**Background**

Biology and clinical laboratories spin small liquid samples to separate solids from the liquid above them. They need a sterile, single-use 15 mL conical centrifuge tube with its closure. The same tube is used for mixing, rough measuring and frozen storage. It is always held in a rack, an adapter or a hand, so it need not stand by itself. We expect to need 20 million a year.

**Goals**

- Hold at least 15 mL when closed, and gather the solids in one place at the tip.
- Bear 12,000 x g at the tip with 14 mL of water at room temperature, the tip swinging 160 mm from the rotor's axis.
- Show the volume from 2 to 12 mL in half-millilitre steps, within 5%, with marks that outlast wiping with 70% ethanol.
- Stay leak-tight on its side and upside down.
- Open and close in gloved fingers. If the closure turns, it takes at most three turns and 0.6 N·m.
- Admit pipettes up to 11 mm across, down to the top of the cone.

**Constraints**

- Racks and adapters have holes of 17.2 to 17.5 mm, at a pitch of 24 mm. The holes do not support the tube's sides.
- The adapter's conical seat opens from 5 mm across at the bottom to 15.9 mm across, 22.5 mm higher.
- Closed length is 119 to 121.5 mm, to suit existing racks and rotors.
- Automatic grippers accept closures up to 23.5 mm across and 11 mm high.
- The tube is stored at -80 °C, and may be autoclaved at 121 °C for 20 minutes. During this the closure must vent and yet stay on.
- Water, buffers, ethanol and bleach must not harm it. Nothing may shed into the sample.
- It is delivered sterile in a sealed bag.

# The design

**What the brief fixes, and what it loads**

The adapter settles most of the outside: a cone 22.5 mm long, from 5 to 15.9 mm across, and a barrel that slips into a 17.2 mm hole. What remains open is the wall, the closure, the scale and the material.

The worst load is the spin. The seat carries the cone, but the barrel above it stands free in its hole and must hold the liquid's pressure alone. The closure must bear finger torque of up to 0.6 N·m.

**1. One plastic for heat, cold and sample**

Both pieces are medical polypropylene, in a radiation-stable grade so that they can be sterilised in the sealed bag. It bears 121 °C and the listed liquids. Polystyrene is clearer but softens near 100 °C, and polyethylene is also too soft for the autoclave. The tube is left clear, so that the level shows through the wall.

**2. A barrel that is thick at the foot and thin at the neck**

The barrel is 16.9 mm across under the thread, which leaves 0.15 mm a side in the smallest hole. It narrows to 15.9 mm at the cone.

With 14 mL of water the surface stands 106.9 mm above the tip. At 12,000 x g:

- ω² = 117,700 / 0.16 = 736,000 s⁻²
- pressure at the barrel's foot = ½ × 1000 × 736,000 × (0.1375² - 0.0531²) = 5.9 MPa
- hoop stress in a 1.45 mm wall, on the mean radius = 5.9 × 7.2 / 1.45 = about 29 MPa

I take the yield as about 33 MPa. The spinning barrel and cap also press the foot endways, with about 380 N on 66 mm², or 6 MPa. Together the two stresses come to about the yield, with creep not yet counted. Two simpler walls lose:

- **1 mm throughout.** The stress at the foot rises to about 42 MPa, and the barrel yields.
- **1.45 mm throughout.** The bore shrinks, and the closed tube holds only about 14.9 mL.

So the wall thins from 1.45 mm at the cone to 1.0 mm at the thread's foot, as the pressure falls with height. The bore opens from 13 mm to 15 mm in one taper of 0.6 degrees. The closed volume is 1.17 mL in the cone, 14.35 mL up to the plug and 0.42 mL inside the plug: 15.9 mL.

**3. A tip that gathers solids and still sits down**

The inside cone runs nearly parallel to the outside, with a wall of 1.4 mm, and ends in a small rounded floor. The floor is 1.8 mm thick, or 1.5 mm over the gate. A dimple 2 mm across and 0.3 mm deep sinks the moulding gate's scar, so that it cannot hold the tip off its seat.

**4. A closure that can vent without coming off**

A push-in stopper is simpler to mould, but it has no position in which it is both open and held. A screw cap has one. A full turn back lifts it 2.5 mm, which opens a gap of about 0.1 mm round the seal and leaves 1.5 turns engaged.

The neck thread is 18.8 mm across with a 2.5 mm pitch, round in form, right-hand and single-start. It has 2.5 turns, inside the limit of three. Its helix angle is about 2.5 degrees, against a friction angle of about 11 degrees, so it does not unscrew itself.

**5. A seal without a third piece**

A soft liner would seal too, but it adds 20 million inserts a year and another material against the sample. Instead a thin ring hangs 3 mm from the cap's ceiling and plugs the bore.

- The ring is 0.7 mm thick at its end and carries a round bead 15.2 mm across.
- The bead sits 2.2 mm below the lip, where the bore is 15.0 mm. The squeeze is 0.2 mm on the diameter, or 1.3% strain if the ring takes it all.
- With bead and bore each held to ±0.05 mm, the squeeze stays between 0.1 and 0.3 mm.
- A 30 degree lead-in guides the bead, which touches the bore over about the last 0.9 turn.
- The tube's lip then lands on the ceiling. This is the stop, and a second sealing line.

The cap's thread runs 0.7 mm past the top of the neck's, so the lip seats first. The skirt stays 1.2 mm clear of the barrel.

**6. Scale lines sunk away from wiping**

Plain printed lines need only a smooth barrel, but they stand exposed to ethanol, and their height depends on how the tube sits in the printer. I engrave the lines in the mould and ink them. They are 0.08 mm deep with a round root, and leave about 0.95 mm of wall at the thinnest place.

There are 26 lines, from 1.5 to 14 mL. As the bore widens upward, they close up from 3.7 to 2.9 mm apart. Each height is worked out from the bore's volume. Whole millilitres have longer lines. The numbers are to be printed beside them; they and the ink are not in the model yet. They stay exposed to wiping, and must be engraved too if ethanol takes them off.

The price is a mould that opens sideways along the barrel, and a fine seam on each side.

**7. A cap for fingers and grippers**

The cap is 22 mm across and 10.3 mm high. Neighbours that stand upright and centred at 24 mm pitch are 2 mm apart. Thirty-six flutes, 0.2 mm deep, give grip. A torque of 0.5 N·m needs about 23 N at each of two opposite fingers.

**Making 20 million a year**

Both pieces are injection moulded in a clean room. At an estimated 15 s cycle, 32 cavities for each piece give 7,680 tubes and as many caps an hour, so the year's output takes about 2,600 hours.

- **Tube:** it is gated at the tip, so plastic flows up the barrel from its thick foot to its thin upper end. One polished core forms the whole bore. The taper lets the core out, and no parting line crosses the seal. Two splits form barrel and neck and open sideways before the tube is drawn, so no steel drags over the scale. All the lines lie on one split.
- **Tube marking:** the surface is treated, then the lines are inked, the numbers printed and the ink cured.
- **Cap:** it is gated in a dimple in its top. The centre pin draws first, so that the plug can bend inward. The threaded core then unscrews off the bead, while teeth in 12 slots in the rim stop the cap from turning. The flutes are open at the top and follow the skirt's 1.5 degree draft.

There are no bought parts; resin, colour and ink are bought as materials.

**Assembly**

1. Mould both pieces, let them cool, and reject flash and short shots.
2. Ink, print and cure the tube.
3. Lower the cap over the neck and screw it down 2.5 turns with a torque-limited chuck.
4. Test samples for leaks, volume and spin.
5. Put into a bag printed with the speed limit, seal and sterilise by electron beam.

**Check against the brief**

| Target | Verdict |
|---|---|
| 15 mL closed, solids at the tip | Met: 15.9 mL, one cone to a rounded floor |
| 12,000 x g | Not shown: about 29 MPa hoop and 6 MPa endways, against a yield of about 33 MPa; thicken the foot, then test |
| Scale within 5%, 2 to 12 mL | Lines cover the range; numbers still to be added, and accuracy of moulded tubes to be tested |
| Marks outlast ethanol | To be tested, above all the printed numbers |
| Leak-tight | To be tested |
| Three turns, 0.6 N·m | 2.5 turns, met; torque estimated at 0.5 N·m, to be tested |
| 11 mm pipette | Met: the bore is 12.8 mm at the top of the cone |
| Holes and conical seat | Met: 16.9 mm barrel, cone to the seat's sizes |
| Length 119 to 121.5 mm | Met: 120 mm |
| Closure 23.5 x 11 mm | Met: 22 x 10.3 mm |
| 121 °C, vented | Vent position met; shape after the cycle to be tested |
| -80 °C storage | To be tested: polypropylene is brittle there. 14 mL of water freezes to about 15.3 mL and fits; 15 mL becomes 16.4 mL and does not, so the buyer must say how full it is frozen |
| Listed liquids, nothing shed | Polypropylene suits them; shedding to be tested |
| Sterile in its bag | To be tested |
| 20 million a year | Within reach at the estimated 15 s; cycle to be tested for both pieces |

The first two weak spots stay open; the others are trade-offs I accept:

- **Spin margin.** With water at 12,000 x g the hoop stress at the barrel's foot is only about a tenth below yield, and the endways load uses that up. The foot must be made thicker than 1.45 mm before release; of the 0.9 mL of spare volume, about 0.6 mL can go to this while 14 mL of water still fits when frozen. Liquid of 1.2 g/mL would take it to about 35 MPa, past yield. Dense samples and warm or long runs need a lower speed, or an adapter that supports the barrel. A burst would spray the sample through the rotor, so the bag is to be printed with the limit, once spin tests of the thicker foot bear it out: 12,000 x g with water at room temperature, on a conical seat up to 160 mm from the rotor's axis, and less for such samples and runs. For dense liquid the print gives 12,000 x g divided by the density in g/mL: 10,000 x g at 1.2 g/mL, which keeps the stress at about 29 MPa.
- **Seal tolerance.** ±0.05 mm is closer than usual moulding practice and must be watched in every cavity. At ±0.1 mm each the squeeze could fall to nothing, so if mould trials cannot hold the closer limit, the bead must grow.
- **No click.** The user feels only a sharp rise in torque when the lip lands.
- **Solvents.** Toluene and xylene attack the plastic.

design.py (build123d, millimetres) builds the pieces and their assembly, and ends with product, the parts list, where each made piece names the folder of its shop programs. Its other words: bodies: what moves as one, the first standing still; joints: a tree, each at 0 in the pose drawn; holds_by: the pair that keeps a setting, or hand, or load; stops: copies that meet at the end of a range; order: each copy with the way it comes from, and how far; show: about six seconds of the product at work; stands: false if it is held, hung or bolted down; comes_out: pulls right out; tube: a soft hose that may be pinched shut; yearly: how many are made in a year; spec: the ratings, loads, sizes and flows of such a product.

FILE: design.py
from math import pi, radians, tan

from build123d import *


# Tube; barrel and cone are "tube 15", for rack and rotor holes of 17.2 to 17.5
TUBE_L = 118.7
BARREL_D = 16.9
KNEE_D = 15.9  # where the barrel meets the cone
KNEE_R = 15
CONE_L = 22.5
TIP_D = 5
TIP_R = 1.8
NECK_R = 0.5
FLOOR = 1.8
FLOOR_D = 3
FLOOR_R = 1.2
KNEE_WALL = 1.45  # thickest where the spinning liquid presses hardest, thinning to 1 at the neck
MOUTH_D = 15  # where the cap's bead seals, held to +-0.05
SEAT_DEPTH = 2.2  # of that seal under the lip
LEAD_IN = 0.5
LIP_H = 1.5  # plain neck above the thread
EDGE_R = 0.2
SLOPE = tan(radians(30))  # of lead-ins
DIMPLE_D = 2  # sinks the gate scar, in the tube's tip and the cap's top
DIMPLE_DEPTH = 0.3
BORE_KNEE_D = KNEE_D - 2 * KNEE_WALL
BORE_TAPER = (MOUTH_D - BORE_KNEE_D) / 2 / (TUBE_L - SEAT_DEPTH - CONE_L)

THREAD_D = 18.8
PITCH = 2.5
TURNS = 2.5
THREAD_TOP = TUBE_L - LIP_H
THREAD_FOOT = THREAD_TOP - TURNS * PITCH

# Graduation, 1.5 to 14 mL; whole millilitres have the longer lines.
MARKS_ML = [n / 2 for n in range(3, 29)]
MARK_R = 0.25
MARK_DEPTH = 0.08
MARK_START = 209
LONG_ARC = 90
SHORT_ARC = 70

# Cap
CAP_D = 22
CAP_H = 10.3
CAP_TOP = 1.3
CAP_DRAFT = 1.5
CAP_EDGE_R = 0.4
ENTRY_D = 19.3
GROOVE_D = 17.2  # where the tube's lip lands
PLUG_WALL = 0.7  # at its end
PLUG_DRAFT = 1
BEAD_SQUEEZE = 0.2  # of the plug's bead in the mouth, on the diameter; 0.1 to 0.3 with the bead held to +-0.05
BEAD_W = 1.6
BEAD_RISE = 0.2
ROOT_R = 0.4  # of the corners under the ceiling
FLUTES = 36
FLUTE_W = 1.3
FLUTE_DEPTH = 0.2
BAND_H = 1.4
SLOTS = 12  # the mould's teeth hold the cap by these while its core unscrews
SLOT_CIRCLE_D = 20.6
SLOT_W = 0.6
SLOT_ARC = 14
SLOT_DEPTH = 0.6
SLOT_DRAFT = 5
PLUG_H = SEAT_DEPTH + BEAD_W / 2
CEILING = CAP_H - CAP_TOP
CAP_Z = TUBE_L - CEILING
ENTRY_H = THREAD_FOOT - CAP_Z
CAP_THREAD_TOP = CEILING - (THREAD_D - GROOVE_D) / 2  # past the neck's thread, so that the lip seats first


def barrel_radius(z):
    return (KNEE_D + (BARREL_D - KNEE_D) * (z - CONE_L) / (THREAD_FOOT - CONE_L)) / 2


def level(ml):
    """Height at which so many millilitres stand in the tapered bore."""
    floor, knee = FLOOR_D / 2, BORE_KNEE_D / 2
    cone = pi / 3 * (CONE_L - FLOOR) * (floor**2 + floor * knee + knee**2)
    radius = (knee**3 + 3 * BORE_TAPER * (1000 * ml - cone) / pi) ** (1 / 3)
    return CONE_L + (radius - knee) / BORE_TAPER


def corner(sketch, r, z):
    return sketch.vertices().sort_by_distance((r, z))[0]


def make_bore():
    """The room inside the tube: cone, one taper through barrel and plug seat, and the lead-in."""
    mouth_r = MOUTH_D / 2 + BORE_TAPER * (SEAT_DEPTH - LEAD_IN)
    with BuildPart() as bore:
        with BuildSketch(Plane.XZ) as section:
            Polygon((0, FLOOR), (FLOOR_D / 2, FLOOR), (BORE_KNEE_D / 2, CONE_L), (mouth_r, TUBE_L - LEAD_IN),
                    (mouth_r + LEAD_IN * SLOPE, TUBE_L), (0, TUBE_L), align=None)
            fillet(corner(section, FLOOR_D / 2, FLOOR), FLOOR_R)
            fillet(corner(section, BORE_KNEE_D / 2, CONE_L), KNEE_R)
        revolve()
    return bore.part


def make_tube():
    lip_foot = THREAD_TOP + (THREAD_D - BARREL_D) / 2 * SLOPE
    with BuildPart() as tube:
        with BuildSketch(Plane.XZ) as section:
            Polygon((0, DIMPLE_DEPTH), (DIMPLE_D / 2 - DIMPLE_DEPTH, DIMPLE_DEPTH), (DIMPLE_D / 2, 0), (TIP_D / 2, 0),
                    (KNEE_D / 2, CONE_L), (BARREL_D / 2, THREAD_FOOT), (THREAD_D / 2, THREAD_FOOT),
                    (THREAD_D / 2, THREAD_TOP), (BARREL_D / 2, lip_foot), (BARREL_D / 2, TUBE_L), (0, TUBE_L), align=None)
            fillet(corner(section, TIP_D / 2, 0), TIP_R)
            fillet(corner(section, KNEE_D / 2, CONE_L), KNEE_R)
            fillet(corner(section, BARREL_D / 2, THREAD_FOOT), NECK_R)
            fillet(corner(section, BARREL_D / 2, TUBE_L), EDGE_R)
        revolve()
        add(make_bore(), mode=Mode.SUBTRACT)
        # Graduation lines, all on the front half, so that one split of the mould lifts straight off them
        for ml in MARKS_ML:
            with BuildSketch(Plane.XZ.rotated((0, 0, MARK_START))):
                with Locations((barrel_radius(level(ml)) + MARK_R - MARK_DEPTH, level(ml))):
                    Circle(MARK_R)
            revolve(revolution_arc=SHORT_ARC if ml % 1 else LONG_ARC, mode=Mode.SUBTRACT)
    return tube.part


def make_cap():
    top_r = CAP_D / 2 - CAP_H * tan(radians(CAP_DRAFT))
    plug_r = (MOUTH_D + BEAD_SQUEEZE) / 2 - BEAD_RISE
    plug_bore_r = plug_r - PLUG_WALL
    lean = tan(radians(PLUG_DRAFT))
    plug_end = CEILING - PLUG_H
    with BuildPart() as cap:
        # Skirt and top
        with BuildSketch(Plane.XZ) as section:
            Polygon((ENTRY_D / 2, 0), (CAP_D / 2, 0), (top_r, CAP_H), (0, CAP_H), (0, CEILING), (GROOVE_D / 2, CEILING),
                    (THREAD_D / 2, CAP_THREAD_TOP), (THREAD_D / 2, ENTRY_H),
                    (ENTRY_D / 2, ENTRY_H - (ENTRY_D - THREAD_D) / 2), align=None)
            fillet(corner(section, top_r, CAP_H), CAP_EDGE_R)
            fillet(corner(section, CAP_D / 2, 0), EDGE_R)
            fillet([corner(section, GROOVE_D / 2, CEILING), corner(section, THREAD_D / 2, CAP_THREAD_TOP)], ROOT_R)
            # Plug seal: a thin ring whose round bead is squeezed by the tube's mouth
            with BuildLine():
                ring = Polyline((plug_r, plug_end + BEAD_W), (plug_r + lean * (PLUG_H - BEAD_W), CEILING),
                                (plug_bore_r - lean * PLUG_H, CEILING), (plug_bore_r, plug_end), (plug_r, plug_end))
                ThreePointArc(ring @ 1, (plug_r + BEAD_RISE, plug_end + BEAD_W / 2), ring @ 0)
            make_face()
            fillet(corner(section, plug_r, CEILING), EDGE_R)
            fillet(corner(section, plug_bore_r, CEILING), ROOT_R)
        revolve()
        with Locations((0, 0, CAP_H - DIMPLE_DEPTH / 2)):
            Cone(DIMPLE_D / 2 - DIMPLE_DEPTH, DIMPLE_D / 2, DIMPLE_DEPTH, mode=Mode.SUBTRACT)
        # Flat grip flutes with sloping flanks, open at the top and ending square on the band
        with BuildPart(mode=Mode.PRIVATE) as flute:
            with BuildSketch(Plane.YZ):
                with Locations((0, BAND_H)):
                    Rectangle(FLUTE_W, CAP_H, align=(Align.CENTER, Align.MIN))
            extrude(amount=-FLUTE_DEPTH, taper=45)
        with PolarLocations(CAP_D / 2, FLUTES, start_angle=180 / FLUTES):
            add(flute.part, rotation=(0, -CAP_DRAFT, 0), mode=Mode.SUBTRACT)
        # Slots in the rim
        with BuildPart(mode=Mode.PRIVATE) as slot:
            with BuildSketch(Plane.XZ):
                with Locations((SLOT_CIRCLE_D / 2, SLOT_DEPTH / 2)):
                    Trapezoid(SLOT_W, SLOT_DEPTH, 90 - SLOT_DRAFT)
            revolve(revolution_arc=SLOT_ARC)
        with PolarLocations(0, SLOTS, start_angle=-SLOT_ARC / 2):
            add(slot.part, mode=Mode.SUBTRACT)
    return cap.part


if __name__ == "__main__":
    assembly = Compound(children=[
        Location((0, 0, 0)) * make_tube(),  # Tube-1
        Location((0, 0, CAP_Z)) * make_cap(),  # Cap-1
    ])

NECK_THREAD = {"male": True, "d": THREAD_D, "pitch": PITCH, "from": [0, 0, THREAD_TOP], "to": [0, 0, THREAD_FOOT]}
CAP_THREAD = {"male": False, "d": THREAD_D, "pitch": PITCH, "from": [0, 0, ENTRY_H], "to": [0, 0, CAP_THREAD_TOP]}
OPEN = 360 * TURNS
LIFT = 12
GRIP = [CAP_D / 2, 0, CAP_Z + CAP_H / 2]
SEAL = ["Cap-1", "Tube-1"]
# Degrees against N mm: the plug rubs while its bead is in the bore, and less once it has stood and relaxed;
# the hand sets the peak on the lip
CLOSING = [[OPEN, 5], [330, 8], [240, 180], [20, 220], [0, 500]]
OPENING = [[0, 280], [20, 130], [240, 110], [330, 8], [OPEN, 5]]
NECK = f"screw neck {THREAD_D} x {PITCH}"
FULL_N = 0.22
CAP_N = 0.012

product = {
    "name": "15 mL conical centrifuge tube",
    "yearly": 20_000_000,
    "pieces": {
        "Tube": {"folder": "tube", "material": "PP medical", "finish": "clear", "threads": [NECK_THREAD]},
        "Cap": {"folder": "cap", "material": "PP medical", "finish": "#009a9c plastic", "threads": [CAP_THREAD]},
    },
    "bodies": {"tube": ["Tube-1"], "cap": ["Cap-1"]},
    "joints": [{"name": "unscrew", "type": "screw", "on": "tube", "moves": "cap", "at": [0, 0, TUBE_L], "axis": [0, 0, 1],
                "pitch": PITCH, "range": [0, OPEN], "comes_out": True, "holds_by": SEAL}],
    "stops": [{"joint": "unscrew", "at": 0, "between": SEAL}],
    # The last 2.5 turns of the cap's way on are screwed
    "order": [{"put": ["Tube-1"]}, {"put": ["Cap-1"], "from": [0, 0, 1], "travel": LIFT}],
    "show": [{"move": {"unscrew": OPEN}, "seconds": 3}, {"move": {"unscrew": 0}, "seconds": 3}],
    "stands": False,
    "spec": {
        "size": [CAP_D, CAP_D, CAP_Z + CAP_H],
        "grams": 7.4,
        "mates": [["Tube-1", "tube 15"]],
        "wetted": ["Tube-1", "Cap-1"],
        "meets": ["water", "ethanol", "bleach", "autoclave"],  # autoclaved with the cap a full turn loose, as its vent
        "range_c": [-81, 121],
        "rcf": 12000,  # water-filled, at room temperature, on a conical seat up to 160 from the rotor's axis
        "loads": [{"joint": "unscrew", "newton_metres": 0.6}],
        "acts": [
            {"act": "tube from hole", "mate": "tube 15 hole", "from": 0, "to": 100, "grip": "Cap-1", "at": GRIP,
             "by": ["weight"], "curve": [[0, FULL_N], [100, FULL_N]], "source": "worked"},
            {"act": "screw cap open", "joint": "unscrew", "from": 0, "to": OPEN, "grip": "Cap-1", "at": GRIP, "hold": "Tube-1",
             "by": [SEAL], "curve": OPENING, "source": "worked"},
            # Off its thread the cap is free, and passes over the tube's own neck
            {"act": "lift cap off", "mate": NECK, "from": 0, "to": LIFT, "grip": "Cap-1", "at": GRIP, "hold": "Tube-1",
             "by": ["weight"], "curve": [[0, CAP_N], [LIFT, CAP_N]], "source": "worked"},
            {"act": "set cap on", "mate": NECK, "from": LIFT, "to": 0, "grip": "Cap-1", "at": GRIP, "hold": "Tube-1",
             "by": ["weight"], "curve": [[LIFT, -CAP_N], [0, -CAP_N]], "source": "worked"},
            {"act": "screw cap close", "joint": "unscrew", "from": OPEN, "to": 0, "grip": "Cap-1", "at": GRIP, "hold": "Tube-1",
             "by": [SEAL], "curve": CLOSING, "source": "worked"},
            {"act": "tube into rotor", "mate": "tube 15 hole", "from": 100, "to": 0, "grip": "Cap-1", "at": GRIP,
             "by": ["weight"], "curve": [[100, -FULL_N], [0, -FULL_N]], "source": "worked"},
        ],
    },
}
